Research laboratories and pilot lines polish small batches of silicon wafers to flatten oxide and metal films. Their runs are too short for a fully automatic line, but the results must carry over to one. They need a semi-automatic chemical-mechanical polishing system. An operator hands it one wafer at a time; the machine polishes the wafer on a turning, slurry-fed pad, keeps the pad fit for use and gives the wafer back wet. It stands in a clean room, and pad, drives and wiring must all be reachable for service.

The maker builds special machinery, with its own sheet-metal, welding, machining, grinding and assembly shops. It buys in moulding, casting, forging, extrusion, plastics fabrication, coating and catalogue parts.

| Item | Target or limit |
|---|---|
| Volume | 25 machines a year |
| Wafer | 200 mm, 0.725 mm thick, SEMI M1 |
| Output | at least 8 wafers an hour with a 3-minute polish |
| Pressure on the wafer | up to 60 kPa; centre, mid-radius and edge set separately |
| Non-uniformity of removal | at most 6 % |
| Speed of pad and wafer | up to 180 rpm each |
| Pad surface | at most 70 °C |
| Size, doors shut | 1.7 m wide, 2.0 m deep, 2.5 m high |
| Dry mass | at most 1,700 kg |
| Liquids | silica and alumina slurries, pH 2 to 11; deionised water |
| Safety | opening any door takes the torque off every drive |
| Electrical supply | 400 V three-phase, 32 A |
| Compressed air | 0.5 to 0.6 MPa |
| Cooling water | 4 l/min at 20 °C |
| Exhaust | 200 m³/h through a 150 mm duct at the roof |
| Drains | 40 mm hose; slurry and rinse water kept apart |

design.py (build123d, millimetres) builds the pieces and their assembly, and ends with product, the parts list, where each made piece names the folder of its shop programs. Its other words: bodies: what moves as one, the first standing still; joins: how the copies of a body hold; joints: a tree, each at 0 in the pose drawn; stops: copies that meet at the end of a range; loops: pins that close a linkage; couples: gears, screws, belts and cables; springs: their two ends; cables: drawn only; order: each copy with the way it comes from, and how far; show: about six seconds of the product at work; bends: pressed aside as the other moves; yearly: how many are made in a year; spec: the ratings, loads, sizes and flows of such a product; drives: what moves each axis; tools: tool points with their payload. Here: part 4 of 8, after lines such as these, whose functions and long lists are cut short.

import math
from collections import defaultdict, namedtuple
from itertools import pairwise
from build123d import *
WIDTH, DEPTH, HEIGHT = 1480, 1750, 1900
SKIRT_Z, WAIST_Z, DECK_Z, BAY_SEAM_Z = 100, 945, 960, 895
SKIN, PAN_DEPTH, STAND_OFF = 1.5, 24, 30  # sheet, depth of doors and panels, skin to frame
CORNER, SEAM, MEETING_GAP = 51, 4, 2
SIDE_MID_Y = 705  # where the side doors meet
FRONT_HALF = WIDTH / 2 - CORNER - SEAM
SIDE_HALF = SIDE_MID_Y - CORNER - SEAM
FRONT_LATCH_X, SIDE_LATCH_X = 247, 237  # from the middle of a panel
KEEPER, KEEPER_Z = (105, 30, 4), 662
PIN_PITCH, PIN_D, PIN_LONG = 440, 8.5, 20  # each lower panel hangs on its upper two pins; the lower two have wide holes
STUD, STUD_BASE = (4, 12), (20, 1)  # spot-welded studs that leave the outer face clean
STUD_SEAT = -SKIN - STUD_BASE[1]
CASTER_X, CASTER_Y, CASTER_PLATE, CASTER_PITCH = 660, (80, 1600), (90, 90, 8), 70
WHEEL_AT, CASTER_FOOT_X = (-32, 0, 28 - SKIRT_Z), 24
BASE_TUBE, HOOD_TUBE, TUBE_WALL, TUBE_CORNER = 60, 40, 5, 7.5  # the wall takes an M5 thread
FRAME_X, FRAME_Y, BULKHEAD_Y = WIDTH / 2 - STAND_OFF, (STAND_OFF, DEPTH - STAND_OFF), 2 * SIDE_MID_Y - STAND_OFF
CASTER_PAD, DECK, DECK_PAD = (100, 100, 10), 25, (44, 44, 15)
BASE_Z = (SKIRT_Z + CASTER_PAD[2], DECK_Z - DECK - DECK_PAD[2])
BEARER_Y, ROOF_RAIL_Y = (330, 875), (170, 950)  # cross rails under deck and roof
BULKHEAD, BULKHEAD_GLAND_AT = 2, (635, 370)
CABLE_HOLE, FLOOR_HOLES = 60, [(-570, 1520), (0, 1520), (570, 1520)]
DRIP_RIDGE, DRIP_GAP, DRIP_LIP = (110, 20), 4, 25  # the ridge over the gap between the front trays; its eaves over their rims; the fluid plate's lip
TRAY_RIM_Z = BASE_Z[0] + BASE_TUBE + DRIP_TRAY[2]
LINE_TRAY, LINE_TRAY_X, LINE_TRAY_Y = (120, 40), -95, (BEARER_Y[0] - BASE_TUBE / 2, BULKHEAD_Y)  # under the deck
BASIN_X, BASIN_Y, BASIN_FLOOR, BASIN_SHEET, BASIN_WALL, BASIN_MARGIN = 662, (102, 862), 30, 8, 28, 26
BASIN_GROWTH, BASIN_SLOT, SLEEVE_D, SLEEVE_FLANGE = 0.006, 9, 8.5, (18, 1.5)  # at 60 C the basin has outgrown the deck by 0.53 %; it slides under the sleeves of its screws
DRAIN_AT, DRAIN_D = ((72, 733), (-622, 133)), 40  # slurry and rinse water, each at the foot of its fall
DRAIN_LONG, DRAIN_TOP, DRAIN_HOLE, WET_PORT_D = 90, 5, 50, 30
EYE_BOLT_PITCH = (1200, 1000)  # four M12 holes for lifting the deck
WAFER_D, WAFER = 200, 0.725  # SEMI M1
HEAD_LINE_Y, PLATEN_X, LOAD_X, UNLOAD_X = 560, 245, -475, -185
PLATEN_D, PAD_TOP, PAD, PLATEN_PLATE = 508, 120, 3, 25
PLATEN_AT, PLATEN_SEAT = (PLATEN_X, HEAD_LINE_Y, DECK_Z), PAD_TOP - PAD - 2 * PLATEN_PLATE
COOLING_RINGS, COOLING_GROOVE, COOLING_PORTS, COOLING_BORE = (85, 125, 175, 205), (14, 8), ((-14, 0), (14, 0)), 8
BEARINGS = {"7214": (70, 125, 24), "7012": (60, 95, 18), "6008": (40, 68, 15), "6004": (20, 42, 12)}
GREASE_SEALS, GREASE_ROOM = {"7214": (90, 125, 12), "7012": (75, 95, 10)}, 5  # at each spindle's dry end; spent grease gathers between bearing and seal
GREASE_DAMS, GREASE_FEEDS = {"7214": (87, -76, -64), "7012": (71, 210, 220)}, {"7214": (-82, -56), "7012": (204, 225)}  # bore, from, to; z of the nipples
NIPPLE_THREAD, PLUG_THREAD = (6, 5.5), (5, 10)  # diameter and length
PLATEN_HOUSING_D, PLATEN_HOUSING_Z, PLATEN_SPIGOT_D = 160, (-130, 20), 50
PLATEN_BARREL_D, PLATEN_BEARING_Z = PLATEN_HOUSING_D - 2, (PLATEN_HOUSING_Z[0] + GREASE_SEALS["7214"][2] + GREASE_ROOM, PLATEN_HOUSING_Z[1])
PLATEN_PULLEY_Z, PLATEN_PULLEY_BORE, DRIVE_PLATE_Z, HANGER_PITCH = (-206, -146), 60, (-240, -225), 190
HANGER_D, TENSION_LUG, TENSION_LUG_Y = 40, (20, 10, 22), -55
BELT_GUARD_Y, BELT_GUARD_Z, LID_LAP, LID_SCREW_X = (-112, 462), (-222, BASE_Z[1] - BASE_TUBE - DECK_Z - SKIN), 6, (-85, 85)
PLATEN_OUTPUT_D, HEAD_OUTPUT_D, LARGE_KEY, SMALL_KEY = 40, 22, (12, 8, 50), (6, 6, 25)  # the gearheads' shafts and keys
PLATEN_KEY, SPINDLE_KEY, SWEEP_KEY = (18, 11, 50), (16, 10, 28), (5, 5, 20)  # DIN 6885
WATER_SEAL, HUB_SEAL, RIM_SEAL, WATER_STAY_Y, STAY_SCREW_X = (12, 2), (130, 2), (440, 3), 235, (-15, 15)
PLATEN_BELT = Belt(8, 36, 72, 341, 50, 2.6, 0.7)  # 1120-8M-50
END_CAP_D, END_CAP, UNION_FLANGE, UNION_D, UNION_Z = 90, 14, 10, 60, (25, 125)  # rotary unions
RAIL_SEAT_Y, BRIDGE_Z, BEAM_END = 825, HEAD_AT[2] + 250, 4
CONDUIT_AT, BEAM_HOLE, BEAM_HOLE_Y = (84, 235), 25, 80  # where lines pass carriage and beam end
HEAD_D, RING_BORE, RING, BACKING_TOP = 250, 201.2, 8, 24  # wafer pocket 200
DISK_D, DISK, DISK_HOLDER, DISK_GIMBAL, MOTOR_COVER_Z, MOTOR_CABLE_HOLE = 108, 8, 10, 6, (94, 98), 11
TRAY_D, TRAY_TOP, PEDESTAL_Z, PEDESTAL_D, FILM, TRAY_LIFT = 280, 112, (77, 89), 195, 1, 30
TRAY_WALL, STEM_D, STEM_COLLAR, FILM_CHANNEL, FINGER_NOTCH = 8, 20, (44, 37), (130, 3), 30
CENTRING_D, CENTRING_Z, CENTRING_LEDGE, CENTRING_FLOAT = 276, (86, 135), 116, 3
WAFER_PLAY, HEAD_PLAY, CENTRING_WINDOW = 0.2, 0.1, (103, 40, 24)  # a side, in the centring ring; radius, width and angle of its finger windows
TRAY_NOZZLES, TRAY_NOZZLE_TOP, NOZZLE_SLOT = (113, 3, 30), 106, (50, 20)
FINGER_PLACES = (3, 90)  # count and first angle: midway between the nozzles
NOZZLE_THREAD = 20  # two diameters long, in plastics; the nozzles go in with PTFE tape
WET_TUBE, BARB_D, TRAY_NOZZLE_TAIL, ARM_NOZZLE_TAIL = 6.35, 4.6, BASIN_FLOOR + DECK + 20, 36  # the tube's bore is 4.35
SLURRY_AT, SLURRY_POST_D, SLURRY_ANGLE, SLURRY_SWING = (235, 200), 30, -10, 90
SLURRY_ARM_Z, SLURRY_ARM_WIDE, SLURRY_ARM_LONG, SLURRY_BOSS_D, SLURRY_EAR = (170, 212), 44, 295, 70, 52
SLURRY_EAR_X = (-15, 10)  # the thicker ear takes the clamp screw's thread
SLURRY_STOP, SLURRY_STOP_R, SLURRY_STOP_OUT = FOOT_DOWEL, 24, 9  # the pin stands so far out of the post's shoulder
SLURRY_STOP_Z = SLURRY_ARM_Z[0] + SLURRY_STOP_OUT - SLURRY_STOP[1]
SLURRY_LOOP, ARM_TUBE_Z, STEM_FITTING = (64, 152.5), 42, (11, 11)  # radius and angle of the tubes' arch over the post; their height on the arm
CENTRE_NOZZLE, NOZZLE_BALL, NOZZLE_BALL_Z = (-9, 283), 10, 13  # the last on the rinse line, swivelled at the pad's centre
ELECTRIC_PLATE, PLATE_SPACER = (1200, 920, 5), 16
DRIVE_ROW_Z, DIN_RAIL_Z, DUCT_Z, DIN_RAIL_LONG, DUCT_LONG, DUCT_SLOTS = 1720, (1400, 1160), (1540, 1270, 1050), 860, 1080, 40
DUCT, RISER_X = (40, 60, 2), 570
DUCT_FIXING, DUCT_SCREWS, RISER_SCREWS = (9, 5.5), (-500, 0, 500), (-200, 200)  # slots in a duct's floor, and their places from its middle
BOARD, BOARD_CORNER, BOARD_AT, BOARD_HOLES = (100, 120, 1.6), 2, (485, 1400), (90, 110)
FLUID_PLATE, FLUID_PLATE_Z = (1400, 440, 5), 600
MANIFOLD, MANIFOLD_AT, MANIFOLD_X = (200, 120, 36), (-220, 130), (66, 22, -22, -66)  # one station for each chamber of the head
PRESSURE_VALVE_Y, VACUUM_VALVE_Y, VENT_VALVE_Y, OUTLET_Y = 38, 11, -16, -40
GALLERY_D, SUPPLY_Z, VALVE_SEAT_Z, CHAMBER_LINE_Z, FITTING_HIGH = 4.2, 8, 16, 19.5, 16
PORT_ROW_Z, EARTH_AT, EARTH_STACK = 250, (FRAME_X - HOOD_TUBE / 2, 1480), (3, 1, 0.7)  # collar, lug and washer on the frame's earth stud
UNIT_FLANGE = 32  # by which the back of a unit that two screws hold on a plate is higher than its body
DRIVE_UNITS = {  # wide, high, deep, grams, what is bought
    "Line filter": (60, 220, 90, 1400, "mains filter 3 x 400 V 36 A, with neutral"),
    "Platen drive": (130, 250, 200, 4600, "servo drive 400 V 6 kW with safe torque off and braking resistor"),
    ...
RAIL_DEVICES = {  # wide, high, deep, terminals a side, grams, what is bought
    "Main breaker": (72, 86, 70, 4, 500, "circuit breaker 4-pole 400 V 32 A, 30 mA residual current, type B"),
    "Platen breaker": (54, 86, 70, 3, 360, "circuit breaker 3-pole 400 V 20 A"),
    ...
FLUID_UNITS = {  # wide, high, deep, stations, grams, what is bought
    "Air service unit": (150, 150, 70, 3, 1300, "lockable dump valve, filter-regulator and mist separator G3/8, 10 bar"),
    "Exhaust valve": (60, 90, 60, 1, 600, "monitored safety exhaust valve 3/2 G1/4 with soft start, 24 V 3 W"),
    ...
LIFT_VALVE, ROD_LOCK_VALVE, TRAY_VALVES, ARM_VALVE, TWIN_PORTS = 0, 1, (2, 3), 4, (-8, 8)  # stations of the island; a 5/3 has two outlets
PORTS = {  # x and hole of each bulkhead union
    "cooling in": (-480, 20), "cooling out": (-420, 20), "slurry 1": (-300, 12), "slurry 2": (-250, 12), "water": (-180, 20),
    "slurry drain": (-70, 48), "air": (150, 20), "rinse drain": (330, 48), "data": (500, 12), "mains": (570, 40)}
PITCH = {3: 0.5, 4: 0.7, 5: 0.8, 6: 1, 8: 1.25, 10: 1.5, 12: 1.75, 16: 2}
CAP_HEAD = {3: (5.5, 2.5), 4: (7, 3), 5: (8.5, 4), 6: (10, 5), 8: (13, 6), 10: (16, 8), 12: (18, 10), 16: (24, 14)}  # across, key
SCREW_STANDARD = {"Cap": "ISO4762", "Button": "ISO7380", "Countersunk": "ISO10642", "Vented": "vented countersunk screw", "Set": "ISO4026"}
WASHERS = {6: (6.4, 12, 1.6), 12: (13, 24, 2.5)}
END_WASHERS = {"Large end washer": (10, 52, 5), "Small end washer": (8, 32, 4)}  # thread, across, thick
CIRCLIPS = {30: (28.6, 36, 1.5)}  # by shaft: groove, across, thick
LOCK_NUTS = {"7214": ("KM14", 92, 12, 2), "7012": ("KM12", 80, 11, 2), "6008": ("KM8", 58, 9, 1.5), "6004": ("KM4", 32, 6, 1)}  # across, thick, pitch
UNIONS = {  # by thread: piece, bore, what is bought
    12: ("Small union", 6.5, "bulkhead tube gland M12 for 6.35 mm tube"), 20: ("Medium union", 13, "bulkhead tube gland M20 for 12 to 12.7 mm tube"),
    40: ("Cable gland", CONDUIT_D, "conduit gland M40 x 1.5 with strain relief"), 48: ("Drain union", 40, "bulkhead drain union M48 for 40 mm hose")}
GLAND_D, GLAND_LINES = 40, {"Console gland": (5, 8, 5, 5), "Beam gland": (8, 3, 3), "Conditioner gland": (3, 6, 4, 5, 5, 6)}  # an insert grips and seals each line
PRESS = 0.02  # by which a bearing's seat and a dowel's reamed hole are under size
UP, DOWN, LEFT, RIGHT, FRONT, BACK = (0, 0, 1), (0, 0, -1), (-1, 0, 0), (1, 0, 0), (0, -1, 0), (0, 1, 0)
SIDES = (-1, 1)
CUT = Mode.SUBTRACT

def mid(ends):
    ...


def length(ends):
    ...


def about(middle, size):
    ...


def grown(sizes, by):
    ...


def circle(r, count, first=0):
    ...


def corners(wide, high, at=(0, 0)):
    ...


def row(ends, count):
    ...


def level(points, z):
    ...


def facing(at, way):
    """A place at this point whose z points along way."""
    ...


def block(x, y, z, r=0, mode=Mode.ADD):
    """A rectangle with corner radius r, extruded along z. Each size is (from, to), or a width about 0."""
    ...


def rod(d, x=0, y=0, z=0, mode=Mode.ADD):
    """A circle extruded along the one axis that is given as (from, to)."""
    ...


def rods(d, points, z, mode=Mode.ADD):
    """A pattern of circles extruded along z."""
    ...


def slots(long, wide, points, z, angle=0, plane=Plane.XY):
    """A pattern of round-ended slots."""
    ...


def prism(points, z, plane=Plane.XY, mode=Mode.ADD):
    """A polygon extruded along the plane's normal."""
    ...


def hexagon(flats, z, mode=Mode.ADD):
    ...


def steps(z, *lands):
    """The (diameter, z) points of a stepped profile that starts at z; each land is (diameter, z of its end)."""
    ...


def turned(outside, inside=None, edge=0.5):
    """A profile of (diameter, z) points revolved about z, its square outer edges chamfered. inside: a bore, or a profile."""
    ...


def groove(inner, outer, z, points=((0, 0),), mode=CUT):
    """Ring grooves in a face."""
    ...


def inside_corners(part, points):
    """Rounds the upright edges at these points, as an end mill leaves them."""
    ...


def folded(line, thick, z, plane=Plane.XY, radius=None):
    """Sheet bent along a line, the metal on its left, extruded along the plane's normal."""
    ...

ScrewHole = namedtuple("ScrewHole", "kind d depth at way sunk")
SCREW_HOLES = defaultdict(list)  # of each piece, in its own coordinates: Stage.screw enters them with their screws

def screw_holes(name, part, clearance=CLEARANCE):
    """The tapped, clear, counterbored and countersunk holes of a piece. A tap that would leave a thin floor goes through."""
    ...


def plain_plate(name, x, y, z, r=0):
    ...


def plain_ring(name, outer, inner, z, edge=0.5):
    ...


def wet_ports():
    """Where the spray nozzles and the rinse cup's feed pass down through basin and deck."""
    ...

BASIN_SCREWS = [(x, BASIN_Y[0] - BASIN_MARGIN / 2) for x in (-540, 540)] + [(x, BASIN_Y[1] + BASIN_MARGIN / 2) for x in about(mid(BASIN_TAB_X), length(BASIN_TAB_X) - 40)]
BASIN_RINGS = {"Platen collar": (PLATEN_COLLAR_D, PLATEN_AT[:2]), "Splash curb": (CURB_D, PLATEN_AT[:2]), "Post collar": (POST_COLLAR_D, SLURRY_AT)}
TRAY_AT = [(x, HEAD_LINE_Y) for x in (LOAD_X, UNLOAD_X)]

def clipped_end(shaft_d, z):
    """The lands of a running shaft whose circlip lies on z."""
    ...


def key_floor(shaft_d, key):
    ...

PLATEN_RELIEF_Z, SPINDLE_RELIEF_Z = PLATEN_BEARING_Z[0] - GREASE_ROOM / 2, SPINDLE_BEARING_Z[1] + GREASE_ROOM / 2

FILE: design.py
def make_centring_ring():
    """It floats on the tray's wall. The landing head enters its upper cone and draws it into line, and its six lands guide the wafer up to the retaining ring.
    The nozzles spray through three slots, and so keep the three finger windows over the pedestal's notches."""
    (low, top), (r, wide, angle), (count, first) = CENTRING_Z, CENTRING_WINDOW, FINGER_PLACES
    wafer, head = WAFER_D + 2 * WAFER_PLAY, HEAD_D + 2 * HEAD_PLAY
    with BuildPart() as ring:
        turned(steps(low, (TRAY_D - 2 * TRAY_WALL - 2 * CENTRING_FLOAT, TRAY_TOP), (CENTRING_D, top)),
               [*steps(low, (wafer, CENTRING_LEDGE - 7)), (wafer + 8, CENTRING_LEDGE), *steps(CENTRING_LEDGE, (head, top - 11)), (head + 12, top)])
        with BuildSketch(Plane.XY.offset(low)):
            for k in range(count):
                with BuildLine(mode=Mode.PRIVATE):
                    path = CenterArc((0, 0), r, first + 360 * k / count - angle / 2, angle)
                SlotArc(path, wide)
            with PolarLocations(TRAY_NOZZLES[0] + length(NOZZLE_SLOT) / 2, *TRAY_NOZZLES[1:]):
                SlotOverall(*NOZZLE_SLOT)
        extrude(amount=length(CENTRING_Z), dir=UP, mode=CUT)
    return ring.part


def make_wafer():
    with BuildPart() as wafer:
        rod(WAFER_D, z=(0, WAFER))
        prism([(0, 1 - WAFER_D / 2), (-2, -1 - WAFER_D / 2), (2, -1 - WAFER_D / 2)], (0, WAFER), mode=CUT)
    return wafer.part


def push_fitting(thread, long, flats, bore):
    """A straight push-in fitting; its thread points down."""
    with BuildPart() as fitting:
        turned(steps(-long, (thread, 0), (flats - 0.5, FITTING_HIGH - 3), (flats - 2, FITTING_HIGH)), edge=0)
        hexagon(flats, (0, 6))
        rod(bore, z=(-long, FITTING_HIGH), mode=CUT)
    return fitting.part


def make_cup_fitting():
    return push_fitting(10, NOZZLE_THREAD, 14, 5)


def nozzle(high, bore):
    """A hexagon body on z = 0; its M10 thread and a stem for a push-in fitting point down."""
    with BuildPart() as body:
        turned(steps(-ARM_NOZZLE_TAIL, (WET_TUBE, -NOZZLE_THREAD), (10, high - 4)) + [(6, high)], edge=0.3)
        hexagon(14, (0, 6))
        rod(bore, z=(-ARM_NOZZLE_TAIL, high), mode=CUT)
    return body.part


def make_stem_fitting(ports):
    """A push-in elbow (one port) or tee (two) about the tube's axis; its socket points down, onto a nozzle's stem."""
    d, reach = STEM_FITTING
    run, socket = (-reach, reach * (ports - 1)), grown((NOZZLE_THREAD + 4, ARM_NOZZLE_TAIL), -ARM_TUBE_Z)
    with BuildPart() as fitting:
        rod(d, z=(socket[0], d / 2 + 1))
        rod(d - 1, y=run)
        rod(WET_TUBE - 0.05, z=socket, mode=CUT)
        rod(4, z=(socket[0], 0), mode=CUT)
        rod(WET_TUBE, y=(run[0], run[1] + 3), mode=CUT)
    return fitting.part


def make_tray_nozzle():
    """One jet washes the retaining ring; two toward -x wash the membrane and keep the wafer wet. Its barb hangs clear under the deck."""
    high, tail = TRAY_NOZZLE_TOP - BASIN_FLOOR, -TRAY_NOZZLE_TAIL
    with BuildPart() as body:
        turned(steps(tail, (BARB_D, tail + 12), (8, -BASIN_FLOOR), (10, high - 4)) + [(6, high)], edge=0.3)
        hexagon(14, (0, 6))
        rod(3, z=(tail, high - 6), mode=CUT)
        rod(1.2, z=(0, high), mode=CUT)
        for z, rise in ((high - 8, 1.5), (high - 11, -0.8)):
            rod(1.2, (0, -8), 0, (z, z + rise), CUT)
    return body.part


def make_slurry_nozzle():
    return nozzle(28, 4)


def make_rinse_nozzle():
    return nozzle(14, 3)


def make_centre_nozzle():
    """Its ball is clamped with the jet on the pad's centre. The upright fan wets from 35 short of it to 105 beyond, so that the turning pad is rinsed all over."""
    centre = (Vector(PLATEN_AT[:2]) - Vector(SLURRY_AT)).rotate(Axis.Z, -SLURRY_ANGLE) - Vector(CENTRE_NOZZLE)
    aim = Plane((0, 0, NOZZLE_BALL_Z), z_dir=(centre.X, -centre.Y, SLURRY_ARM_Z[0] - PAD_TOP - NOZZLE_BALL_Z))
    with BuildPart() as body:
        turned(steps(-ARM_NOZZLE_TAIL, (WET_TUBE, -NOZZLE_THREAD), (10, 5), (6, NOZZLE_BALL_Z)), edge=0.3)
        hexagon(12, (0, 6))
        with Locations(aim.origin):
            Sphere(NOZZLE_BALL / 2)
        for d, mode in ((5, Mode.ADD), (2, CUT)):
            with BuildSketch(aim):
                Circle(d / 2)
            extrude(amount=8, mode=mode)
        rod(3, z=(-ARM_NOZZLE_TAIL, NOZZLE_BALL_Z + 2), mode=CUT)
    return body.part


def make_slurry_post():
    seat, top = SLURRY_ARM_Z
    with BuildPart() as post:
        turned(steps(0, (94, 10), (SLURRY_BOSS_D - 4, seat), *clipped_end(SLURRY_POST_D, top)), 20)
        rod(SLURRY_STOP[0] - PRESS, SLURRY_STOP_R, 0, (SLURRY_STOP_Z, seat), CUT)
        screw_holes("Slurry post", post.part)
    return post.part


def make_slurry_arm():
    """A slit boss clamps it on the post; the stop pin runs in an arc under the boss, the tubes in a channel on top."""
    high = length(SLURRY_ARM_Z)
    with BuildPart() as arm:
        rod(SLURRY_BOSS_D, z=(0, high))
        block(SLURRY_ARM_WIDE, (0, SLURRY_ARM_LONG), (0, high), r=8)
        block(SLURRY_EAR_X, (-SLURRY_EAR, 0), (0, high), r=3)
        inside_corners(arm, [(x, y, 0) for ends, y in ((about(0, SLURRY_ARM_WIDE), 27), (SLURRY_EAR_X, -32)) for x in ends])
        rod(SLURRY_POST_D, z=(0, high), mode=CUT)
        block(2, (-SLURRY_EAR, 0), (0, high), mode=CUT)
        block(31, (36, SLURRY_ARM_LONG - 5), (NOZZLE_THREAD, high), r=6, mode=CUT)
        with BuildSketch():
            with BuildLine(mode=Mode.PRIVATE):
                path = CenterArc((0, 0), SLURRY_STOP_R, -SLURRY_SWING, SLURRY_SWING)
            SlotArc(path, SLURRY_STOP[0] + 0.1)
        extrude(amount=SLURRY_STOP_OUT + 1, dir=UP, mode=CUT)
        screw_holes("Slurry arm", arm.part)
    return arm.part


def make_slurry_arm_cover():
    x, top = SLURRY_ARM_WIDE / 2 + SKIN, length(SLURRY_ARM_Z) + 12
    with BuildPart() as cover:
        folded([(x, 2), (x, top), (-x, top), (-x, 2)], SKIN, (5 - SLURRY_ARM_LONG, -160), Plane.XZ)
        screw_holes("Slurry arm cover", cover.part)
    return cover.part


# ================================================================ Electrical and fluid bays
def make_electric_plate():
    wide, high, thick = ELECTRIC_PLATE
    with BuildPart() as plate:
        block(wide, high, (-thick, 0), r=5)
        rods(20, [(side * 400, high / 2 - 25) for side in SIDES], (-thick, 0), CUT)  # for lifting hooks
        screw_holes("Electric plate", plate.part)
    return plate.part


def make_plate_spacer():
    return plain_ring("Plate spacer", 25, 0, (0, PLATE_SPACER))


def make_fluid_plate():
    """Its lower edge is bent out over the bay's tray, so that what runs down either face drips into it."""
    wide, high, thick = FLUID_PLATE
    with BuildPart() as plate:
        folded([(high / 2, 0), (-high / 2, 0), (-high / 2 - DRIP_LIP, DRIP_LIP)], thick, about(0, wide), Plane.YZ)
        fillet(plate.edges().filter_by(Axis.Z).group_by(Axis.Y)[-1], 5)
        screw_holes("Fluid plate", plate.part)
    return plate.part


def make_pump_bracket():
    """A shelf for the user's slurry pumps."""
    with BuildPart() as bracket:
        folded([(0, 220), (0, 0), (60, 0)], 3, about(0, 300), Plane.YZ)
        slots(60, 7, [(z, x) for x in row((-110, 110), 4) for z in (70, 160)], (0, 3), plane=Plane.ZX)
        screw_holes("Pump bracket", bracket.part)
    return bracket.part


def make_din_rail():
    """Top-hat rail, EN 60715, 35 x 7.5."""
    half = [(13.5, 0), (13.5, 6.5), (17.5, 6.5), (17.5, 7.5), (12.5, 7.5), (12.5, 1)]
    with BuildPart() as rail:
        prism(half + [(-y, z) for y, z in reversed(half)], about(0, DIN_RAIL_LONG), Plane.YZ)
        screw_holes("DIN rail", rail.part)
    return rail.part


def slotted_duct(long, screws, gates=()):
    """Its fingers are broken out at the gates, where other ducts meet it."""
    wide, high, wall = DUCT
    with BuildPart() as duct:
        block(long, wide, (0, high))
        block(long, wide - 2 * wall, (wall, high), mode=CUT)
        with Locations((0, 0, 40)), GridLocations(DUCT_SLOTS, 0, long // DUCT_SLOTS - 1, 1):
            Box(12, wide, 50, mode=CUT)
        for x in gates:
            block(about(x, wide), wide, (wall, high), mode=CUT)
        slots(*DUCT_FIXING, [(x, 0) for x in screws], (0, wall))
    return duct.part


def make_wire_duct():
    return slotted_duct(DUCT_LONG, DUCT_SCREWS)


RISER_Z = (DUCT_Z[-1] - DUCT[0] // 2, DUCT_Z[0] + DUCT[0] // 2)


def make_riser_duct():
    return slotted_duct(length(RISER_Z), RISER_SCREWS, [z - mid(RISER_Z) for z in DUCT_Z])


def way_places(wide, ways):
    return row(about(0, wide - wide / ways), ways)


def rail_case(name, seams=False):
    """It clips over the rail, whose face is z = 0; terminal shoulders stand above and below its front."""
    wide, high, deep, ways = RAIL_DEVICES[name][:4]
    shoulder = 0.7 * deep
    block(wide, high, (-4, shoulder))
    block(wide, 0.55 * high, (0, deep))
    prism([(17.6, 0), (17.6, -1), (17, -1), (18, -4), (-18, -4), (-17, -1), (-17.6, -1), (-17.6, 0)], about(0, wide), Plane.YZ, CUT)
    block(wide, (-21, -19), (-4, 12), mode=CUT)
    rods(min(6, 0.6 * wide / ways), [(x, side * 0.39 * high) for x in way_places(wide, ways) for side in SIDES], (shoulder - 5, deep), CUT)
    if seams:
        slots(high, 0.6, [(x, 0) for x in row(about(0, wide), ways + 1)[1:-1]], (shoulder, deep), 90)


def make_breaker(name):
    """Its poles stand side by side, and one bar ties their toggles."""
    wide, _, deep, poles = RAIL_DEVICES[name][:4]
    with BuildPart() as breaker:
        rail_case(name, seams=True)
        for x in way_places(wide, poles):
            block(about(x, 8), (0, 6), (deep, deep + 5))
        block(wide - 6, (-1, 7), (deep + 5, deep + 9), r=2)
    return breaker.part


def make_contactor():
    """The armature shows in a window in its front."""
    wide, high, deep, _ = RAIL_DEVICES["Contactor"][:4]
    with BuildPart() as contactor:
        rail_case("Contactor")
        block(wide / 2, high / 5, (deep - 4, deep), mode=CUT)
        block(wide / 5, high / 8, (deep - 4, deep))
    return contactor.part


def make_rail_module(name):
    """A row of signal lamps and a service socket on its front."""
    wide, high, deep, ways = RAIL_DEVICES[name][:4]
    with BuildPart() as module:
        rail_case(name)
        rods(3, [(x, high / 6) for x in way_places(wide, ways // 2)], (deep, deep + 1))
        block(14, about(-high / 10, 11), (deep - 8, deep), mode=CUT)
    return module.part


def make_terminal_row(name):
    """Single blocks, with a shaft for plug-in bridges along their middle."""
    wide, _, deep, _ = RAIL_DEVICES[name][:4]
    with BuildPart() as terminals:
        rail_case(name, seams=True)
        block(wide, 6, (deep - 8, deep), mode=CUT)
    return terminals.part


def make_drive_unit(name):
    """A finned body with its plugs down the front."""
    wide, high, deep = DRIVE_UNITS[name][:3]
    with BuildPart() as unit:
        block(wide, high + UNIT_FLANGE, (0, 3), r=2)
        block(wide, high, (0, deep - 12), r=2)
        for y in row(about(0, 0.64 * high), 3):
            block(wide / 3, about(y, high / 5), (0, deep))
        for z in row((12, deep / 2), 5):
            block((wide / 4, wide / 2), high, about(z, 5), mode=CUT)
        screw_holes(name, unit.part)
    return unit.part


def station_x(name, k):
    wide, _, _, stations = FLUID_UNITS[name][:4]
    return wide * ((k + 0.5) / stations - 0.5)


def ported_body(name, outlets, twins=()):
    """A body on a flanged back, with a round bonnet, solenoid or bowl for each station and push-in fittings in front."""
    wide, high, deep, stations = FLUID_UNITS[name][:4]
    block(wide, high + UNIT_FLANGE, (0, 3), r=2)
    block(wide, (0, high / 2), (0, deep), r=2)
    for k in range(stations):
        rod(min(wide / stations - 2, deep - 10), station_x(name, k), (-high / 2, 0), deep / 2 + 2)
    fittings = [(station_x(name, k), high / 4 + y) for k in outlets for y in (TWIN_PORTS if k in twins else [0])]
    rods(10, fittings, (deep, deep + 10))
    rods(6, fittings, (deep - 5, deep + 10), CUT)


def make_fluid_unit(name, first_outlet=0, twins=()):
    with BuildPart() as unit:
        ported_body(name, range(first_outlet, FLUID_UNITS[name][3]), twins)
        screw_holes(name, unit.part)
    return unit.part


def make_pressure_regulator():
    """The pilot valves and board of each station lie in a square case with a readout and three keys."""
    wide, high, deep, stations = FLUID_UNITS["Pressure regulator"][:4]
    with BuildPart() as unit:
        ported_body("Pressure regulator", range(stations))
        for x in (station_x("Pressure regulator", k) for k in range(stations)):
            block(about(x, wide / stations - 1), (-high / 2, -2), (0, deep), r=2)
            block(about(x, 30), (-22, -10), (deep - 1, deep), mode=CUT)
            rods(6, [(x + key, -34) for key in (-12, 0, 12)], (deep, deep + 1))
        screw_holes("Pressure regulator", unit.part)
    return unit.part


def make_air_service_unit():
    """Dump valve with its lockable knob, regulator with its gauge, mist separator with the outlet."""
    name = "Air service unit"
    _, high, deep = FLUID_UNITS[name][:3]
    with BuildPart() as unit:
        ported_body(name, [2])
        rod(34, station_x(name, 0), high / 4, (deep, deep + 6))
        block(about(station_x(name, 0), 10), about(high / 4, 40), (deep, deep + 22), r=3)
        rod(42, 0, high / 4, (deep, deep + 18))
        rod(37, 0, high / 4, (deep + 16, deep + 18), CUT)
        screw_holes(name, unit.part)
    return unit.part


def make_zone_manifold():
    """At each station two valves open the chamber's line to its regulator or to the vacuum gallery; with both shut, the sensor reads what is trapped.
    For a wafer's sake the vacuum valve shuts again at -30 kPa. A third valve falls open without current, and vents the line out of the lower face; its non-return outlet keeps a vacuum in."""
    wide, high, thick = MANIFOLD
    seats = [(x, y) for x in MANIFOLD_X for y in (PRESSURE_VALVE_Y, VACUUM_VALVE_Y, VENT_VALVE_Y)]
    with BuildPart() as manifold:
        block(wide, high, (0, thick), r=3)
        screw_holes("Zone manifold", manifold.part)
        rods(12 - PITCH[12], seats, (VALVE_SEAT_Z, thick), CUT)
        rods(3, seats, (SUPPLY_Z, thick), CUT)
        rods(3, [(x, OUTLET_Y) for x in MANIFOLD_X], (CHAMBER_LINE_Z, thick), CUT)
        for x in MANIFOLD_X:
            rod(GALLERY_D, x, (high / 2, PRESSURE_VALVE_Y - 3), SUPPLY_Z, CUT)
            rod(GALLERY_D, x, (-high / 2, VENT_VALVE_Y + 3), SUPPLY_Z, CUT)
            rod(GALLERY_D, x, (-high / 2, PRESSURE_VALVE_Y), CHAMBER_LINE_Z, CUT)
        rod(GALLERY_D, (wide / 2, MANIFOLD_X[-1] - 3), VACUUM_VALVE_Y, SUPPLY_Z, CUT)
    return manifold.part


def make_zone_valve():
    """A cartridge whose nose seals on the floor of its cavity; it opens from the nose to the holes in its side."""
    nose, side = VALVE_SEAT_Z - MANIFOLD[2], CHAMBER_LINE_Z - MANIFOLD[2]
    with BuildPart() as valve:
        turned(steps(nose, (7, -10), (12, 6), (20, 34), (8, 38)), edge=0)
        hexagon(15, (0, 5))
        rod(3, z=(nose, side + 2), mode=CUT)
        rod(2.5, 0, about(0, 8), side, CUT)
    return valve.part


def make_pressure_sensor():
    with BuildPart() as sensor:
        turned(steps(-5, (5, 0), (13, 32), (8, 40)), edge=0)
        hexagon(14, (0, 7))
        rod(2, z=(-5, 3), mode=CUT)
    return sensor.part


def make_air_fitting():
    return push_fitting(5, 4, 10, 2.5)


def make_interface_board():
    return plain_plate("Interface board", *BOARD[:2], (0, BOARD[2]), r=BOARD_CORNER)


def make_board_standoff():
    with BuildPart() as standoff:
        hexagon(5.5, (0, 12))
        rod(3, z=(-5, 0))
        screw_holes("Board standoff", standoff.part)
    return standoff.part


def make_earth_stud():
    with BuildPart() as stud:
        turned(steps(0, (14, EARTH_STACK[0]), (6, EARTH_STACK[0] + 12)))
    return stud.part


def make_earth_lug():
    with BuildPart() as lug:
        rod(12, z=(0, EARTH_STACK[1]))
        block((-14, 0), 5, (0, EARTH_STACK[1]))
        rod(6, (-22, -12), 0, 2)
        rod(WASHERS[6][0], z=(0, EARTH_STACK[1]), mode=CUT)
    return lug.part


def make_lock_washer():
    with BuildPart() as washer:
        groove(WASHERS[6][0], 11, (0, EARTH_STACK[2]), mode=Mode.ADD)
        with PolarLocations(5.5, 12):
            Box(2.4, 0.8, 2, mode=CUT)
    return washer.part


def make_bulkhead_union(d, bore):
    """Its hexagon bears on z = 0 and its thread points down, through the sheet."""
    with BuildPart() as union:
        turned(steps(-28, (d - 3, -14), (d, 22)))
        hexagon(d + 5, (0, 7))
        rod(bore, z=(-28, 22), mode=CUT)
    return union.part


def gland_holes(name):
    return circle(10, len(GLAND_LINES[name]), 90)


def make_line_gland(name):
    with BuildPart() as gland:
        turned(steps(-28, (GLAND_D - 3, -14), (GLAND_D, 22)))
        hexagon(GLAND_D + 5, (0, 7))
        for d, at in zip(GLAND_LINES[name], gland_holes(name)):
            rod(d, *at, (-28, 22), CUT)
    return gland.part


def make_mains_inlet():
    """Five shrouded pins; its M40 thread points down, through the sheet."""
    with BuildPart() as plug:
        turned(steps(-28, (PORTS["mains"][1] - 3, -14), (PORTS["mains"][1], 0), (63, 22)))
        rod(56, z=(4, 22), mode=CUT)
        rods(6, circle(15, 5), (4, 19))
    return plug.part


def make_data_socket():
    with BuildPart() as socket:
        turned(steps(-28, (9, -14), (PORTS["data"][1], 14)))
        hexagon(17, (0, 4))
        rods(1.2, circle(2.5, 4), (6, 14), CUT)
    return socket.part


def grommet(hole, sheet):
    with BuildPart() as ring:
        turned(steps(-2, (hole + 2, 0), (hole, sheet), (hole + 8, sheet + 2)), hole - 6, edge=0)
    return ring.part


def make_grommet():
    return grommet(CABLE_HOLE, BULKHEAD)


def make_beam_grommet():
    return grommet(BEAM_HOLE, BEAM_END)


def make_motor_grommet():
    return grommet(MOTOR_CABLE_HOLE, length(MOTOR_COVER_Z))


def make_sill_plug():
    """It shuts the hole through which a screw reaches the sill's lower wall."""
    hole = CAP_HEAD[8][0] + 1
    with BuildPart() as plug:
        turned(steps(-2, (hole + 1.5, 0), (hole, TUBE_WALL), (hole + 6, TUBE_WALL + 2)), edge=0)
        rod(hole - 5, z=(-2, TUBE_WALL), mode=CUT)
    return plug.part


def make_chamber_light():
    with BuildPart() as light:
        block(600, 30, (-3, 0), r=3)
        block(540, 30, (-16, 0), r=6)
        screw_holes("Chamber light", light.part)
    return light.part


# ================================================================ Where each copy lies, and the order of assembly
PLACES, BODIES, JOINS, THREADS, STANDARD = defaultdict(list), defaultdict(list), [], defaultdict(list), {}
FLIP = Rot(180, 0, 0)


def piece_of(copy):
    return copy.rpartition("-")[0]


def place_of(copy):
    return PLACES[piece_of(copy)][int(copy.rpartition("-")[2]) - 1]


def listed(copies):
    return [copies] if isinstance(copies, str) else list(copies)


def rounded(vector):
    return tuple(round(v, 3) + 0.0 for v in vector)


def seen_by(copy, place):
    """A place's point, and the way against its z, in the coordinates of this copy's piece."""
    own = place_of(copy).inverse() * place
    return rounded(own.position), rounded(-own.z_axis.direction)


def add_hole(copy, place, kind, d, depth, sunk=0):
    hole = ScrewHole(kind, d, depth, *seen_by(copy, place), sunk)
    if hole not in SCREW_HOLES[piece_of(copy)]:
        SCREW_HOLES[piece_of(copy)].append(hole)


def add_thread(copy, place, male, d, pitch, long):
    at, way = seen_by(copy, place)
    thread = {"male": male, "d": d, "pitch": pitch, "from": at, "to": rounded(Vector(at) + Vector(way) * long)}
    if thread not in THREADS[piece_of(copy)]:
        THREADS[piece_of(copy)].append(thread)


def join(kind, copies, others):
    JOINS.extend([copy, other, kind] for copy in listed(copies) for other in listed(others))


def bought(name, finish, material, grams=None, **more):
    return {"bought": name, "finish": finish, "material": material, **({"grams": grams} if grams else {}), **more}


class Stage:
    """A run of assembly steps, in the coordinates of one module. way is the side that a piece comes from."""

    def __init__(self, origin=Location(), body="frame", order=None):
        self.origin, self.body, self.order = origin, body, [] if order is None else order

    def where(self, place):
        return self.origin * (place if isinstance(place, Location) else Pos(*place))

    def at(self, place=(0, 0, 0), body=None):
        """The same run of steps, from another origin or on another body."""
        return Stage(self.where(place), body or self.body, self.order)

    def aside(self, place=(0, 0, 0), body=None):
        """A group that is built on the bench."""
        return Stage(self.where(place), body or self.body)

    def copy(self, piece, place=(0, 0, 0), body=None):
        PLACES[piece].append(self.where(place))
        name = f"{piece}-{len(PLACES[piece])}"
        BODIES[body or self.body].append(name)
        return name

    def point(self, place):
        return rounded(self.where(place).position)

    def vector(self, move):
        return rounded(self.where(move).position - self.origin.position)

    def step(self, copies, way=UP, travel=60, path=None, in_place=None, turn=None):
        moves = [self.vector(move) for move in path or [way]]
        how = {"in_place": in_place} if in_place else {"path": moves} if path else {"from": moves[0], "travel": travel}
        if turn:
            how["turn"] = {"at": self.point(turn[0]), "axis": self.vector(turn[1]), "angle": turn[2]}
        self.order.append({"put": list(copies), **how})
        return copies

    def put(self, piece, *places, body=None, way=UP, travel=60, path=None, in_place=None, **joins):
        copies = self.step([self.copy(piece, place, body) for place in places or [(0, 0, 0)]], way, travel, path, in_place)
        for kind, others in joins.items():
            join(kind, copies, others)
        return copies if len(copies) > 1 else copies[0]

    def unit(self, fixed, moving, place=(0, 0, 0), body=None, **how):
        """The fixed and the moving part of a bought unit; body carries the moving one."""
        return self.step([self.copy(fixed, place), self.copy(moving, place, body)], **how)

    def fit(self, group, name, **how):
        self.order.append({"group": name, "steps": group.order})
        self.step(["@" + name], **how)

    def welded_pan(self, piece, size, place, **how):
        """A folded pan whose four corners are welded tight on the bench."""
        bench = self.aside(place)
        tray = bench.put(piece)
        bench.put("Tray corner", *corners(*grown(size[:2], -2 * SKIN)), weld=tray)
        self.fit(bench, tray.lower(), **how)
        return tray

    def tube_at(self, tubes, point):
        """The frame member whose axis passes nearest."""
        return min(tubes, key=lambda tube: math.hypot(*seen_by(tube, self.where(point))[0][:2]))

    def screw(self, size, points, through, into, grip, way=UP, sunk=0, washer=False, then=()):
        """Screws and their holes. points lie on the tapped face; grip is what is clamped, sunk the counterbore above it, then the rest of the way out."""
        kind, thread = size.split()
        d, long = map(int, thread[1:].split("x"))
        name, seats = f"{kind} screw {thread}", [facing(point, way) * Pos(0, 0, grip) for point in points]
        STANDARD[name] = bought(f"{SCREW_STANDARD[kind]} {thread}", "stainless steel", "stainless steel 304")
        under = WASHERS[d][2] if washer else 0
        for point, seat in zip(points, seats):
            for copy in listed(through):
                add_hole(copy, self.where(seat), "countersunk" if kind in ("Countersunk", "Vented") else "clear", d, grip, sunk)
            host, mouth = into if isinstance(into, str) else self.tube_at(into, point), self.where(facing(point, way))
            depth = long - grip - under + (0 if kind == "Set" else 2 * PITCH[d])
            add_hole(host, mouth, "tapped", d, depth)
            add_thread(host, mouth, False, d, PITCH[d], depth)
        if washer:
            STANDARD[f"Washer M{d}"] = bought(f"ISO7089 M{d}", "stainless steel", "stainless steel 304")
            self.put(f"Washer M{d}", *seats, way=way, travel=10)
        travel = long + sunk + 2
        return self.put(name, *[seat * Pos(0, 0, under) for seat in seats], way=way, travel=travel, path=then and [Vector(way) * travel, *then])

    def thread(self, male, female, place, d, long, pitch=None):
        """A thread from place down its z. Without a pitch it is a coarse one, and its hole is tapped here."""
        for copy in (male, female):
            add_thread(copy, self.where(place), copy == male, d, pitch or PITCH[d], long)
        if not pitch:
            add_hole(female, self.where(place), "tapped", d, long + 2 * PITCH[d])

    def tap(self, host, points, d, depth):
        """Tapped holes that stand empty."""
        for point in points:
            add_hole(host, self.where(point), "tapped", d, depth)
            add_thread(host, self.where(point), False, d, PITCH[d], depth)

    def screw_in(self, piece, places, into, d, long, way=UP, travel=None):
        """Pieces with a thread of their own below their origin."""
        copies = listed(self.put(piece, *places, way=way, travel=travel or long + 18))
        for copy, place in zip(copies, places):
            self.thread(copy, into, place, d, long)
        return copies

    def studs(self, points, sheet):
        """Weld studs on the back of a sheet whose face is z = 0."""
        for stud, point in zip(self.put("Weld stud", *level(points, -SKIN), way=DOWN, travel=8, weld=sheet), level(points, -SKIN)):
            add_thread(stud, self.where(point), True, STUD[0], PITCH[STUD[0]], STUD[1])

    def nuts(self, points, grip):
        self.put("Nut M4", *[Pos(*point) * FLIP for point in level(points, STUD_SEAT - grip)], way=DOWN, travel=10)

    def o_rings(self, seal, face, points=((0, 0),), way=1, travel=10):
        """On the floors of the grooves that seal_groove cuts."""
        size = "x".join(map(str, seal))
        STANDARD[f"O-ring {size}"] = bought(f"ORING {size}", "black rubber", "rubber EPDM")
        return self.put(f"O-ring {size}", *level(points, face - way * seal[1] / 4), way=(0, 0, way), travel=travel)

    def dowels(self, d, long, places, into, way=UP):
        STANDARD[f"Dowel {d}x{long}"] = bought(f"ISO2338 {d}x{long}", "stainless steel", "stainless steel 304")
        return self.put(f"Dowel {d}x{long}", *places, way=way, travel=long + 2, press=into)

    def circlip(self, shaft_d, z, shaft):
        STANDARD[f"Circlip {shaft_d}"] = bought(f"circlip DIN 471 {shaft_d} x {CIRCLIPS[shaft_d][2]}", "stainless steel", "stainless spring steel 301", flexible=True)
        return self.put(f"Circlip {shaft_d}", (0, 0, z), snap=shaft)

    def key(self, key, shaft_d, z):
        size = "x".join(map(str, key))
        STANDARD[f"Key {size}"] = bought(f"parallel key DIN 6885 A {size}", "steel", "steel C45")
        return self.put(f"Key {size}", (key_floor(shaft_d, key), 0, z), way=RIGHT, travel=12)

    def bearing_pair(self, size, z, housing, spacer, body):
        """One from each end of the housing, the spacer between; body carries it and the inner rings, which are returned."""
        name = f"BEARING {size}" if size[0] == "6" else f"angular contact ball bearing {size} B, flush ground for pairing, " + " x ".join(map(str, BEARINGS[size]))
        rings, inner_rings = (f"Bearing {size} outer ring", f"Bearing {size} inner ring"), []
        STANDARD.update({ring: bought(name, "steel", "bearing steel 100Cr6") for ring in rings})
        for low, way in ((z[0], DOWN), (z[1] - BEARINGS[size][2], UP)):
            if inner_rings:
                self.put(spacer, body=body, travel=length(z) + 40)
            outer, inner = self.unit(*rings, (0, 0, low), body, way=way)
            join("press", outer, housing)
            inner_rings.append(inner)
        return inner_rings

    def lock_nut(self, size, shaft, place, way):
        code, _, thick, pitch = LOCK_NUTS[size]
        STANDARD[f"Lock nut {code}"] = bought(f"self-locking slotted nut {code}, M{BEARINGS[size][0]} x {pitch}", "blackened steel", "steel C45")
        nut = self.put(f"Lock nut {code}", place, way=way, travel=125)
        self.thread(shaft, nut, place * Pos(0, 0, thick), BEARINGS[size][0], thick, pitch)

    def lip_seal(self, size, place, housing, way=UP, travel=20):
        size = "x".join(map(str, size))
        STANDARD[f"Lip seal {size}"] = bought(f"rotary shaft seal {size}, FKM", "black rubber", "rubber FKM")
        self.put(f"Lip seal {size}", place, way=way, travel=travel, press=housing)

    def grease_nipples(self, seats, housing):
        """Along x; each seat is (diameter, z)."""
        self.screw_in("Grease nipple", [facing((d / 2, 0, z), RIGHT) for d, z in seats], housing, *NIPPLE_THREAD, RIGHT, travel=10)

    def grease_plug(self, d, z, housing):
        """A screw with thread sealant. It is taken out for regreasing, and lets the spent grease out."""
        self.screw("Cap M{}x{}".format(*PLUG_THREAD), [(d / 2, 0, z)], [], housing, 0, RIGHT)

    def union(self, d, place, sheet, connector=None):
        """A bulkhead union, cable gland or connector with its nut behind the sheet."""
        port = self.at(place)
        body = port.put(connector or UNIONS[d][0], travel=32)
        nut = port.put(f"Bulkhead nut M{d}", Pos(0, 0, -sheet) * FLIP, way=DOWN, travel=30)
        STANDARD[piece_of(nut)] = bought(f"bulkhead nut M{d} x 1.5", "grey plastic", "PP")
        if not connector:
            STANDARD[UNIONS[d][0]] = bought(UNIONS[d][2], "grey plastic", "PP")
        port.thread(body, nut, (0, 0, -sheet), d, 6, 1.5)


FRONT_WALL = Plane((0, 0, 0), RIGHT, FRONT).location  # on each wall x runs to the right, y up and z outward
RIGHT_WALL = Plane((WIDTH / 2, SIDE_MID_Y, 0), BACK, RIGHT).location
LEFT_WALL = Plane((-WIDTH / 2, SIDE_MID_Y, 0), FRONT, LEFT).location
REAR_WALL = Plane((0, DEPTH, 0), LEFT, BACK).location
BAY_WALL = Plane((0, BULKHEAD_Y, 0), LEFT, BACK).location
BRIDGE = Plane((0, RAIL_SEAT_Y, BRIDGE_Z), RIGHT, FRONT).location
PANEL_PINS = corners(PIN_PITCH, length(BASE_Z) - BASE_TUBE, (0, mid(BASE_Z)))
Opening = namedtuple("Opening", "wall side kind half latch_x")
OPENINGS = {
    "front left": Opening(FRONT_WALL, -1, "Front", FRONT_HALF, FRONT_LATCH_X), "front right": Opening(FRONT_WALL, 1, "Front", FRONT_HALF, FRONT_LATCH_X),
    "right fore": Opening(RIGHT_WALL, -1, "Side", SIDE_HALF, SIDE_LATCH_X), "right aft": Opening(RIGHT_WALL, 1, "Side", SIDE_HALF, SIDE_LATCH_X),
    "left aft": Opening(LEFT_WALL, -1, "Side", SIDE_HALF, SIDE_LATCH_X), "left fore": Opening(LEFT_WALL, 1, "Side", SIDE_HALF, SIDE_LATCH_X),  # as the right side
    "rear right": Opening(REAR_WALL, -1, "Rear", FRONT_HALF, None), "rear left": Opening(REAR_WALL, 1, "Rear", FRONT_HALF, None)}
LATCHED = {name: opening for name, opening in OPENINGS.items() if opening.latch_x}
JOINTS, STOPS, COUPLES, LOOPS, DRIVES, SPRINGS, BENDS = [], [], [], [], [], [], []


def joint(stage, name, kind, on, moves, at, axis, ends=None, **more):
    JOINTS.append({"name": name, "type": kind, "on": on, "moves": moves, "at": stage.point(at), "axis": stage.vector(axis), **({"range": ends} if ends else {}), **more})


def drive(name, by, rated, peak, speed, brake=False):
    DRIVES.append({"joint": name, "by": by, "rated": rated, "peak": peak, "speed": speed, "brake": brake})

def leaf_middle(opening):
    return opening.side * (opening.half + MEETING_GAP / 2) / 2


def weld_ring(stage, size, z, side_piece, end_pieces, crossings):
    """A level frame with mitred corners, and a rail for each (piece, y) across it. Gives the side rails, the end rails, then those."""
    x, ends = FRAME_X - size / 2, about(mid(FRAME_Y), length(FRAME_Y) - size)
    sides = stage.put(side_piece, *[Plane((side * x, mid(FRAME_Y), z), (-side, 0, 0), BACK).location for side in SIDES])
    places = [(piece, Plane((0, y, z), (0, -side, 0), (-side, 0, 0)).location) for piece, y, side in zip(end_pieces, ends, SIDES)]
    places += [(piece, facing((0, y, z), RIGHT)) for piece, y in crossings]
    return sides + [stage.put(piece, place, travel=80, weld=sides) for piece, place in places]


def build_base(machine):
    """The welded base on its casters, and the deck."""
    base, half = machine.aside(), BASE_TUBE / 2
    x, front, bay, rear = FRAME_X - half, FRAME_Y[0] + half, BULKHEAD_Y - half, FRAME_Y[1] - half

    def ring(z, crossings):
        return weld_ring(base, BASE_TUBE, z, "Base side rail", ("Base front rail", "Base rear rail"), [("Drive bearer" if y == BEARER_Y[1] else "Base cross rail", y) for y in crossings])

    low = ring(BASE_Z[0] + half, [bay])
    legs = {}
    for piece, points in (("Corner leg", [(-x, front), (x, front)]), ("Leg", [(0, front), (-x, SIDE_MID_Y), (x, SIDE_MID_Y)]),
                          ("Bay leg", [(u, bay) for u in (-x, 0, x)]), ("Rear leg", [(-x, rear), (x, rear)]), ("Rear middle leg", [(0, rear)])):
        legs.update(zip(listed(base.put(piece, *level(points, mid(BASE_Z)))), points))
    base.put("Drip ridge", (0, 0, TRAY_RIM_Z + DRIP_GAP), way=RIGHT, travel=DRIP_RIDGE[0], weld=[leg for leg, (u, y) in legs.items() if not u and y < rear])
    top = ring(BASE_Z[1] - half, [*BEARER_Y, bay])
    for leg, (u, y) in legs.items():
        for rails in (low, top):
            if u:
                join("weld", leg, base.tube_at(rails[:2], (u, y)))
            if not u or y in (front, rear):
                join("weld", leg, base.tube_at(rails[2:], (u, y)))
    base.put("Line tray", (LINE_TRAY_X, 0, BASE_Z[1] - BASE_TUBE), way=DOWN, weld=top[4:])
    deck_points = [(u, y) for u in (-x, x) for y in (130, SIDE_MID_Y, 1280)] + [(u, y) for u in (-300, 100) for y in BEARER_Y]
    hood_points = [(side * (FRAME_X - HOOD_TUBE / 2), FRAME_Y[1] - 70) for side in SIDES]
    caster_points = [(side * CASTER_X, y) for side in SIDES for y in CASTER_Y]
    pads = {}
    for piece, points, z, way, rails in (("Deck pad", deck_points, BASE_Z[1], UP, top), ("Hood pad", hood_points, BASE_Z[1], UP, top[:2]),
                                         ("Caster pad", caster_points, SKIRT_Z, DOWN, low[:2])):
        pads[piece] = dict(zip(base.put(piece, *level(points, z), way=way), points))
        for pad, point in pads[piece].items():
            join("weld", pad, base.tube_at(rails, (*point, z)))
    for opening in LATCHED.values():
        wall = base.at(opening.wall * Pos(leaf_middle(opening), 0, 0))
        points = [(side * (opening.latch_x + KEEPER[0] / 2 - 20), KEEPER_Z, -STAND_OFF) for side in SIDES]
        for keeper, point in zip(wall.put("Latch keeper", *points), points):
            join("weld", keeper, wall.tube_at(legs, point))
        for point in level(PANEL_PINS, -STAND_OFF):
            add_hole(wall.tube_at(low + top, point), wall.where(point), "clear", 8 if point[1] > mid(BASE_Z) else 12, TUBE_WALL)
    machine.fit(base, "base frame")
    for pad, (u, y) in pads["Caster pad"].items():
        caster = machine.at(Pos(u, y, SKIRT_Z) * Rot(0, 0, 0 if y < SIDE_MID_Y else 90))
        housing, *_ = caster.step([caster.copy("Caster"), caster.copy("Caster wheel", facing(WHEEL_AT, BACK)), caster.copy("Caster foot", (CASTER_FOOT_X, 0, 0))], DOWN)
        for v in about(0, CASTER_PITCH):
            caster.screw("Cap M8x16", [(w, v, 0) for w in about(0, CASTER_PITCH)], housing, pad, CASTER_PLATE[2], DOWN, then=[(0, 2 * v, 0)])
    deck = machine.put("Deck", (0, 0, DECK_Z))
    machine.tap(deck, level(corners(*EYE_BOLT_PITCH, (0, SIDE_MID_Y)), DECK_Z), 12, DECK)
    for pad, point in pads["Deck pad"].items():
        machine.screw("Cap M10x25", [(*point, DECK_Z - DECK)], deck, pad, DECK - 12, sunk=12)
    floor = machine.put("Bay floor", (0, 0, BASE_Z[1]))
    machine.screw("Button M5x12", level(corners(2 * (x - 18), 160, (0, 1520)), BASE_Z[1]), floor, top[:2], BULKHEAD)
    machine.put("Grommet", *level(FLOOR_HOLES, BASE_Z[1]), snap=floor)
    return deck, list(legs), low, top[5], pads["Hood pad"]


def fit_union(stage, shaft, pieces, ports, seal, screws, fixed_body):
    """End cap and rotary union on a shaft's end, which is z = 0."""
    bench = stage.aside()
    cap = bench.put(pieces[0])
    bench.o_rings(seal, 0, ports, way=-1)
    bench.o_rings(seal, END_CAP, ports)
    stage.fit(bench, pieces[0].lower())
    stage.screw("Cap M6x20", level(screws, 0), cap, shaft, END_CAP - 7, sunk=7)
    housing, rotor = stage.at(body=fixed_body).unit(*pieces[1:], (0, 0, END_CAP), stage.body)
    stage.screw("Cap M5x10", level(circle(38, 4, 45), END_CAP), rotor, cap, UNION_FLANGE - 5, sunk=5)  # flush, so that nothing catches on them
    return housing


def fit_motor_pulley(stage, shaft, piece, d, seat, key, washer, head):
    """On a gearhead's shaft, in the motor's coordinates."""
    thread, _, thick = END_WASHERS[washer]
    stage.key(key, d, mid(seat))
    wheel = stage.put(piece, (0, 0, mid(seat)), travel=length(seat) + 5)
    stage.put(washer, (0, 0, seat[1]))
    stage.screw(f"{head} M{thread}x25", [(0, 0, seat[1] - 1)], [], shaft, thick + 1)
    return wheel


def build_platen_drive(machine, deck, bearer):
    fixed, turning = machine.at(PLATEN_AT), machine.at(PLATEN_AT, "platen")
    low, top = PLATEN_HOUSING_Z
    bench = fixed.aside()
    housing = bench.put("Platen housing")
    rings = bench.bearing_pair("7214", PLATEN_BEARING_Z, housing, "Platen spacer", "platen")
    cap = bench.put("Platen seal cap", (0, 0, top))
    bench.screw("Cap M6x20", level(circle(74, 3), top), cap, housing, 11, sunk=7)
    bench.lip_seal((85, 110, 12), (0, 0, top + 6), cap)
    shaft = bench.put("Platen shaft", body="platen", travel=260, press=rings)
    bench.lip_seal(GREASE_SEALS["7214"], (0, 0, low), housing, DOWN, travel=90)
    bench.put("Platen seal sleeve", Pos(0, 0, PLATEN_BEARING_Z[0]) * FLIP, body="platen", way=DOWN, travel=100)
    bench.at(body="platen").lock_nut("7214", shaft, Pos(0, 0, low) * FLIP, DOWN)
    fixed.fit(bench, "platen spindle", travel=220)
    fixed.screw("Cap M10x35", level(circle(100, 4, 45), 0), housing, deck, top)
    fixed.grease_nipples([(PLATEN_BARREL_D, z) for z in GREASE_FEEDS["7214"]], housing)

    motor_at, thick = (0, PLATEN_BELT.centres, DRIVE_PLATE_Z[0]), length(DRIVE_PLATE_Z)
    points = corners(HANGER_PITCH, HANGER_PITCH, motor_at)
    hangers = fixed.put("Drive hanger", *[Pos(x, y, DRIVE_PLATE_Z[1]) * Rot(0, 0, 180 * (x < 0)) for x, y in points], way=DOWN)
    for hanger, point in zip(hangers, points):
        fixed.screw("Cap M12x35", [(*point, -DECK)], deck, hanger, DECK - 13, sunk=13)
    lid = fixed.put("Guard lid", (0, 0, BELT_GUARD_Z[1]), way=DOWN, travel=110)
    fixed.screw("Button M5x12", [(x, BEARER_Y[1] - HEAD_LINE_Y, BELT_GUARD_Z[1] + SKIN) for x in LID_SCREW_X], lid, bearer, SKIN, DOWN)
    fixed.grease_plug(PLATEN_BARREL_D, PLATEN_RELIEF_Z, housing)
    turning.key(PLATEN_KEY, PLATEN_PULLEY_BORE, mid(PLATEN_PULLEY_Z))
    wheel = turning.put("Platen pulley", (0, 0, mid(PLATEN_PULLEY_Z)), way=DOWN, travel=70)
    union = fit_union(turning.at(Pos(0, 0, PLATEN_PULLEY_Z[0]) * FLIP), shaft, ("Platen end cap", "Water union", "Water union rotor"),
                      COOLING_PORTS, WATER_SEAL, circle(18, 2, 90), "frame")

    bench = fixed.aside(motor_at)
    plate = bench.put("Drive plate")
    lugs = bench.put("Tension lug", *[(x, TENSION_LUG_Y - TENSION_LUG[1] / 2, thick) for x in about(0, HANGER_PITCH)], weld=plate)
    motor = bench.unit("Platen motor", "Platen motor shaft", body="platen motor", way=DOWN, travel=100)
    bench.screw("Cap M10x35", level(circle(82.5, 4, 45), 0), plate, motor[0], thick)
    pinion = fit_motor_pulley(bench.at(body="platen motor"), motor[1], "Platen motor pulley", PLATEN_OUTPUT_D, grown(PLATEN_PULLEY_Z, -motor_at[2]), LARGE_KEY, "Large end washer", "Cap")
    fixed.fit(bench, "platen gear motor", path=[(0, 0, -110), (700, 0, 0)])
    for hanger, point in zip(hangers, points):
        fixed.screw("Cap M12x35", [(*point, DRIVE_PLATE_Z[1])], [], hanger, thick, DOWN, washer=True)
    for lug, x in zip(lugs, about(0, HANGER_PITCH)):
        mouth = (x, TENSION_LUG_Y, thick + TENSION_LUG[2] / 2)
        fixed.at(motor_at).put("Nut M8", facing(mouth, BACK), way=BACK, travel=10)
        fixed.at(motor_at).screw("Cap M8x30", [mouth], [], lug, 10, BACK)
    belt = fixed.put("Platen belt", (0, 0, mid(PLATEN_PULLEY_Z)), in_place="wound")  # an endless belt, slipped on while the motor is slid in
    end = PLATEN_PULLEY_Z[0] - END_CAP - UNION_Z[1]
    stay = fixed.put("Water union stay", (0, 0, end), way=DOWN)
    fixed.screw("Cap M5x10", [(x, 0, end) for x in STAY_SCREW_X], stay, union, 3, DOWN)
    fixed.screw("Button M5x12", [(x, WATER_STAY_Y, motor_at[2]) for x in STAY_SCREW_X], [], plate, 3, DOWN)
    for side, own in zip(SIDES, (hangers[:2], hangers[2:])):
        bench, hand = fixed.aside(), Rot(0, 90 - 90 * side, 0)
        guard = bench.put("Belt guard", Pos(0, 0, mid(BELT_GUARD_Z)) * hand)
        bench.put("Guard floor", Pos(0, 0, BELT_GUARD_Z[0] - SKIN / 2) * hand, way=DOWN, weld=guard)
        fixed.fit(bench, guard.lower(), path=[(130 * side, 0, 0), (0, 0, -250), (150 * side, 0, 0), (0, -1100, 0)])
        for hanger, y in zip(own, about(PLATEN_BELT.centres, HANGER_PITCH)):
            fixed.screw("Button M5x12", [(side * (HANGER_PITCH + HANGER_D) / 2, y, mid(BELT_GUARD_Z))], guard, hanger, SKIN, (side, 0, 0))
    joint(fixed, "platen", "hinge", "frame", "platen", (0, 0, 0), UP)
    joint(fixed, "platen motor", "hinge", "frame", "platen motor", motor_at, UP)
    COUPLES.append({"follows": "platen motor", "drive": "platen", "between": [pinion, wheel], "belt": belt})
    drive("platen", motor, 265, 460, 1200)  # 28.6 N m at 2000 rpm, 5:1 gearhead, 2:1 belt; the drive limits the peak
    return shaft


def build_basin(machine, deck):
    """One polypropylene weldment: floor, walls, collars, drains, both trays' walls and the rinse cup."""
    on_deck = machine.at((0, 0, DECK_Z))
    bench = on_deck.aside()
    floor, on_floor = bench.put("Basin floor"), bench.at((0, 0, BASIN_FLOOR))
    walls = on_floor.put("Basin long wall", *[(0, y) for y in about(mid(BASIN_Y), length(BASIN_Y) - BASIN_SHEET)], weld=floor)
    on_floor.put("Basin end wall", *[(side * (BASIN_X - BASIN_SHEET / 2), mid(BASIN_Y)) for side in SIDES], weld=[floor, *walls])
    cup_at = wet_ports()[-1]
    for piece, (_, point) in BASIN_RINGS.items():
        on_floor.put(piece, point, weld=floor)
    on_floor.put("Rinse cup", cup_at, weld=floor)
    drains = level(DRAIN_AT, DRAIN_TOP)
    spigots = bench.put("Drain spigot", *drains, way=DOWN, weld=floor)
    on_floor.put("Stem collar", *TRAY_AT, weld=floor)
    bowls = on_floor.put("Tray wall", *TRAY_AT, weld=floor)
    bench.screw_in("Cup fitting", [Pos(*cup_at) * FLIP], floor, 10, NOZZLE_THREAD, DOWN)
    on_deck.fit(bench, "basin", travel=200)
    on_deck.put("Basin sleeve", *BASIN_SCREWS)
    on_deck.screw("Button M6x40", level(BASIN_SCREWS, 0), [], deck, BASIN_FLOOR + SLEEVE_FLANGE[1])
    for spigot, point in zip(spigots, drains):
        on_deck.at(point).put("Drain coupling", (0, 0, -DRAIN_LONG), way=DOWN, press=spigot)  # pushed on, then held by its hose clamp
    return floor, bowls
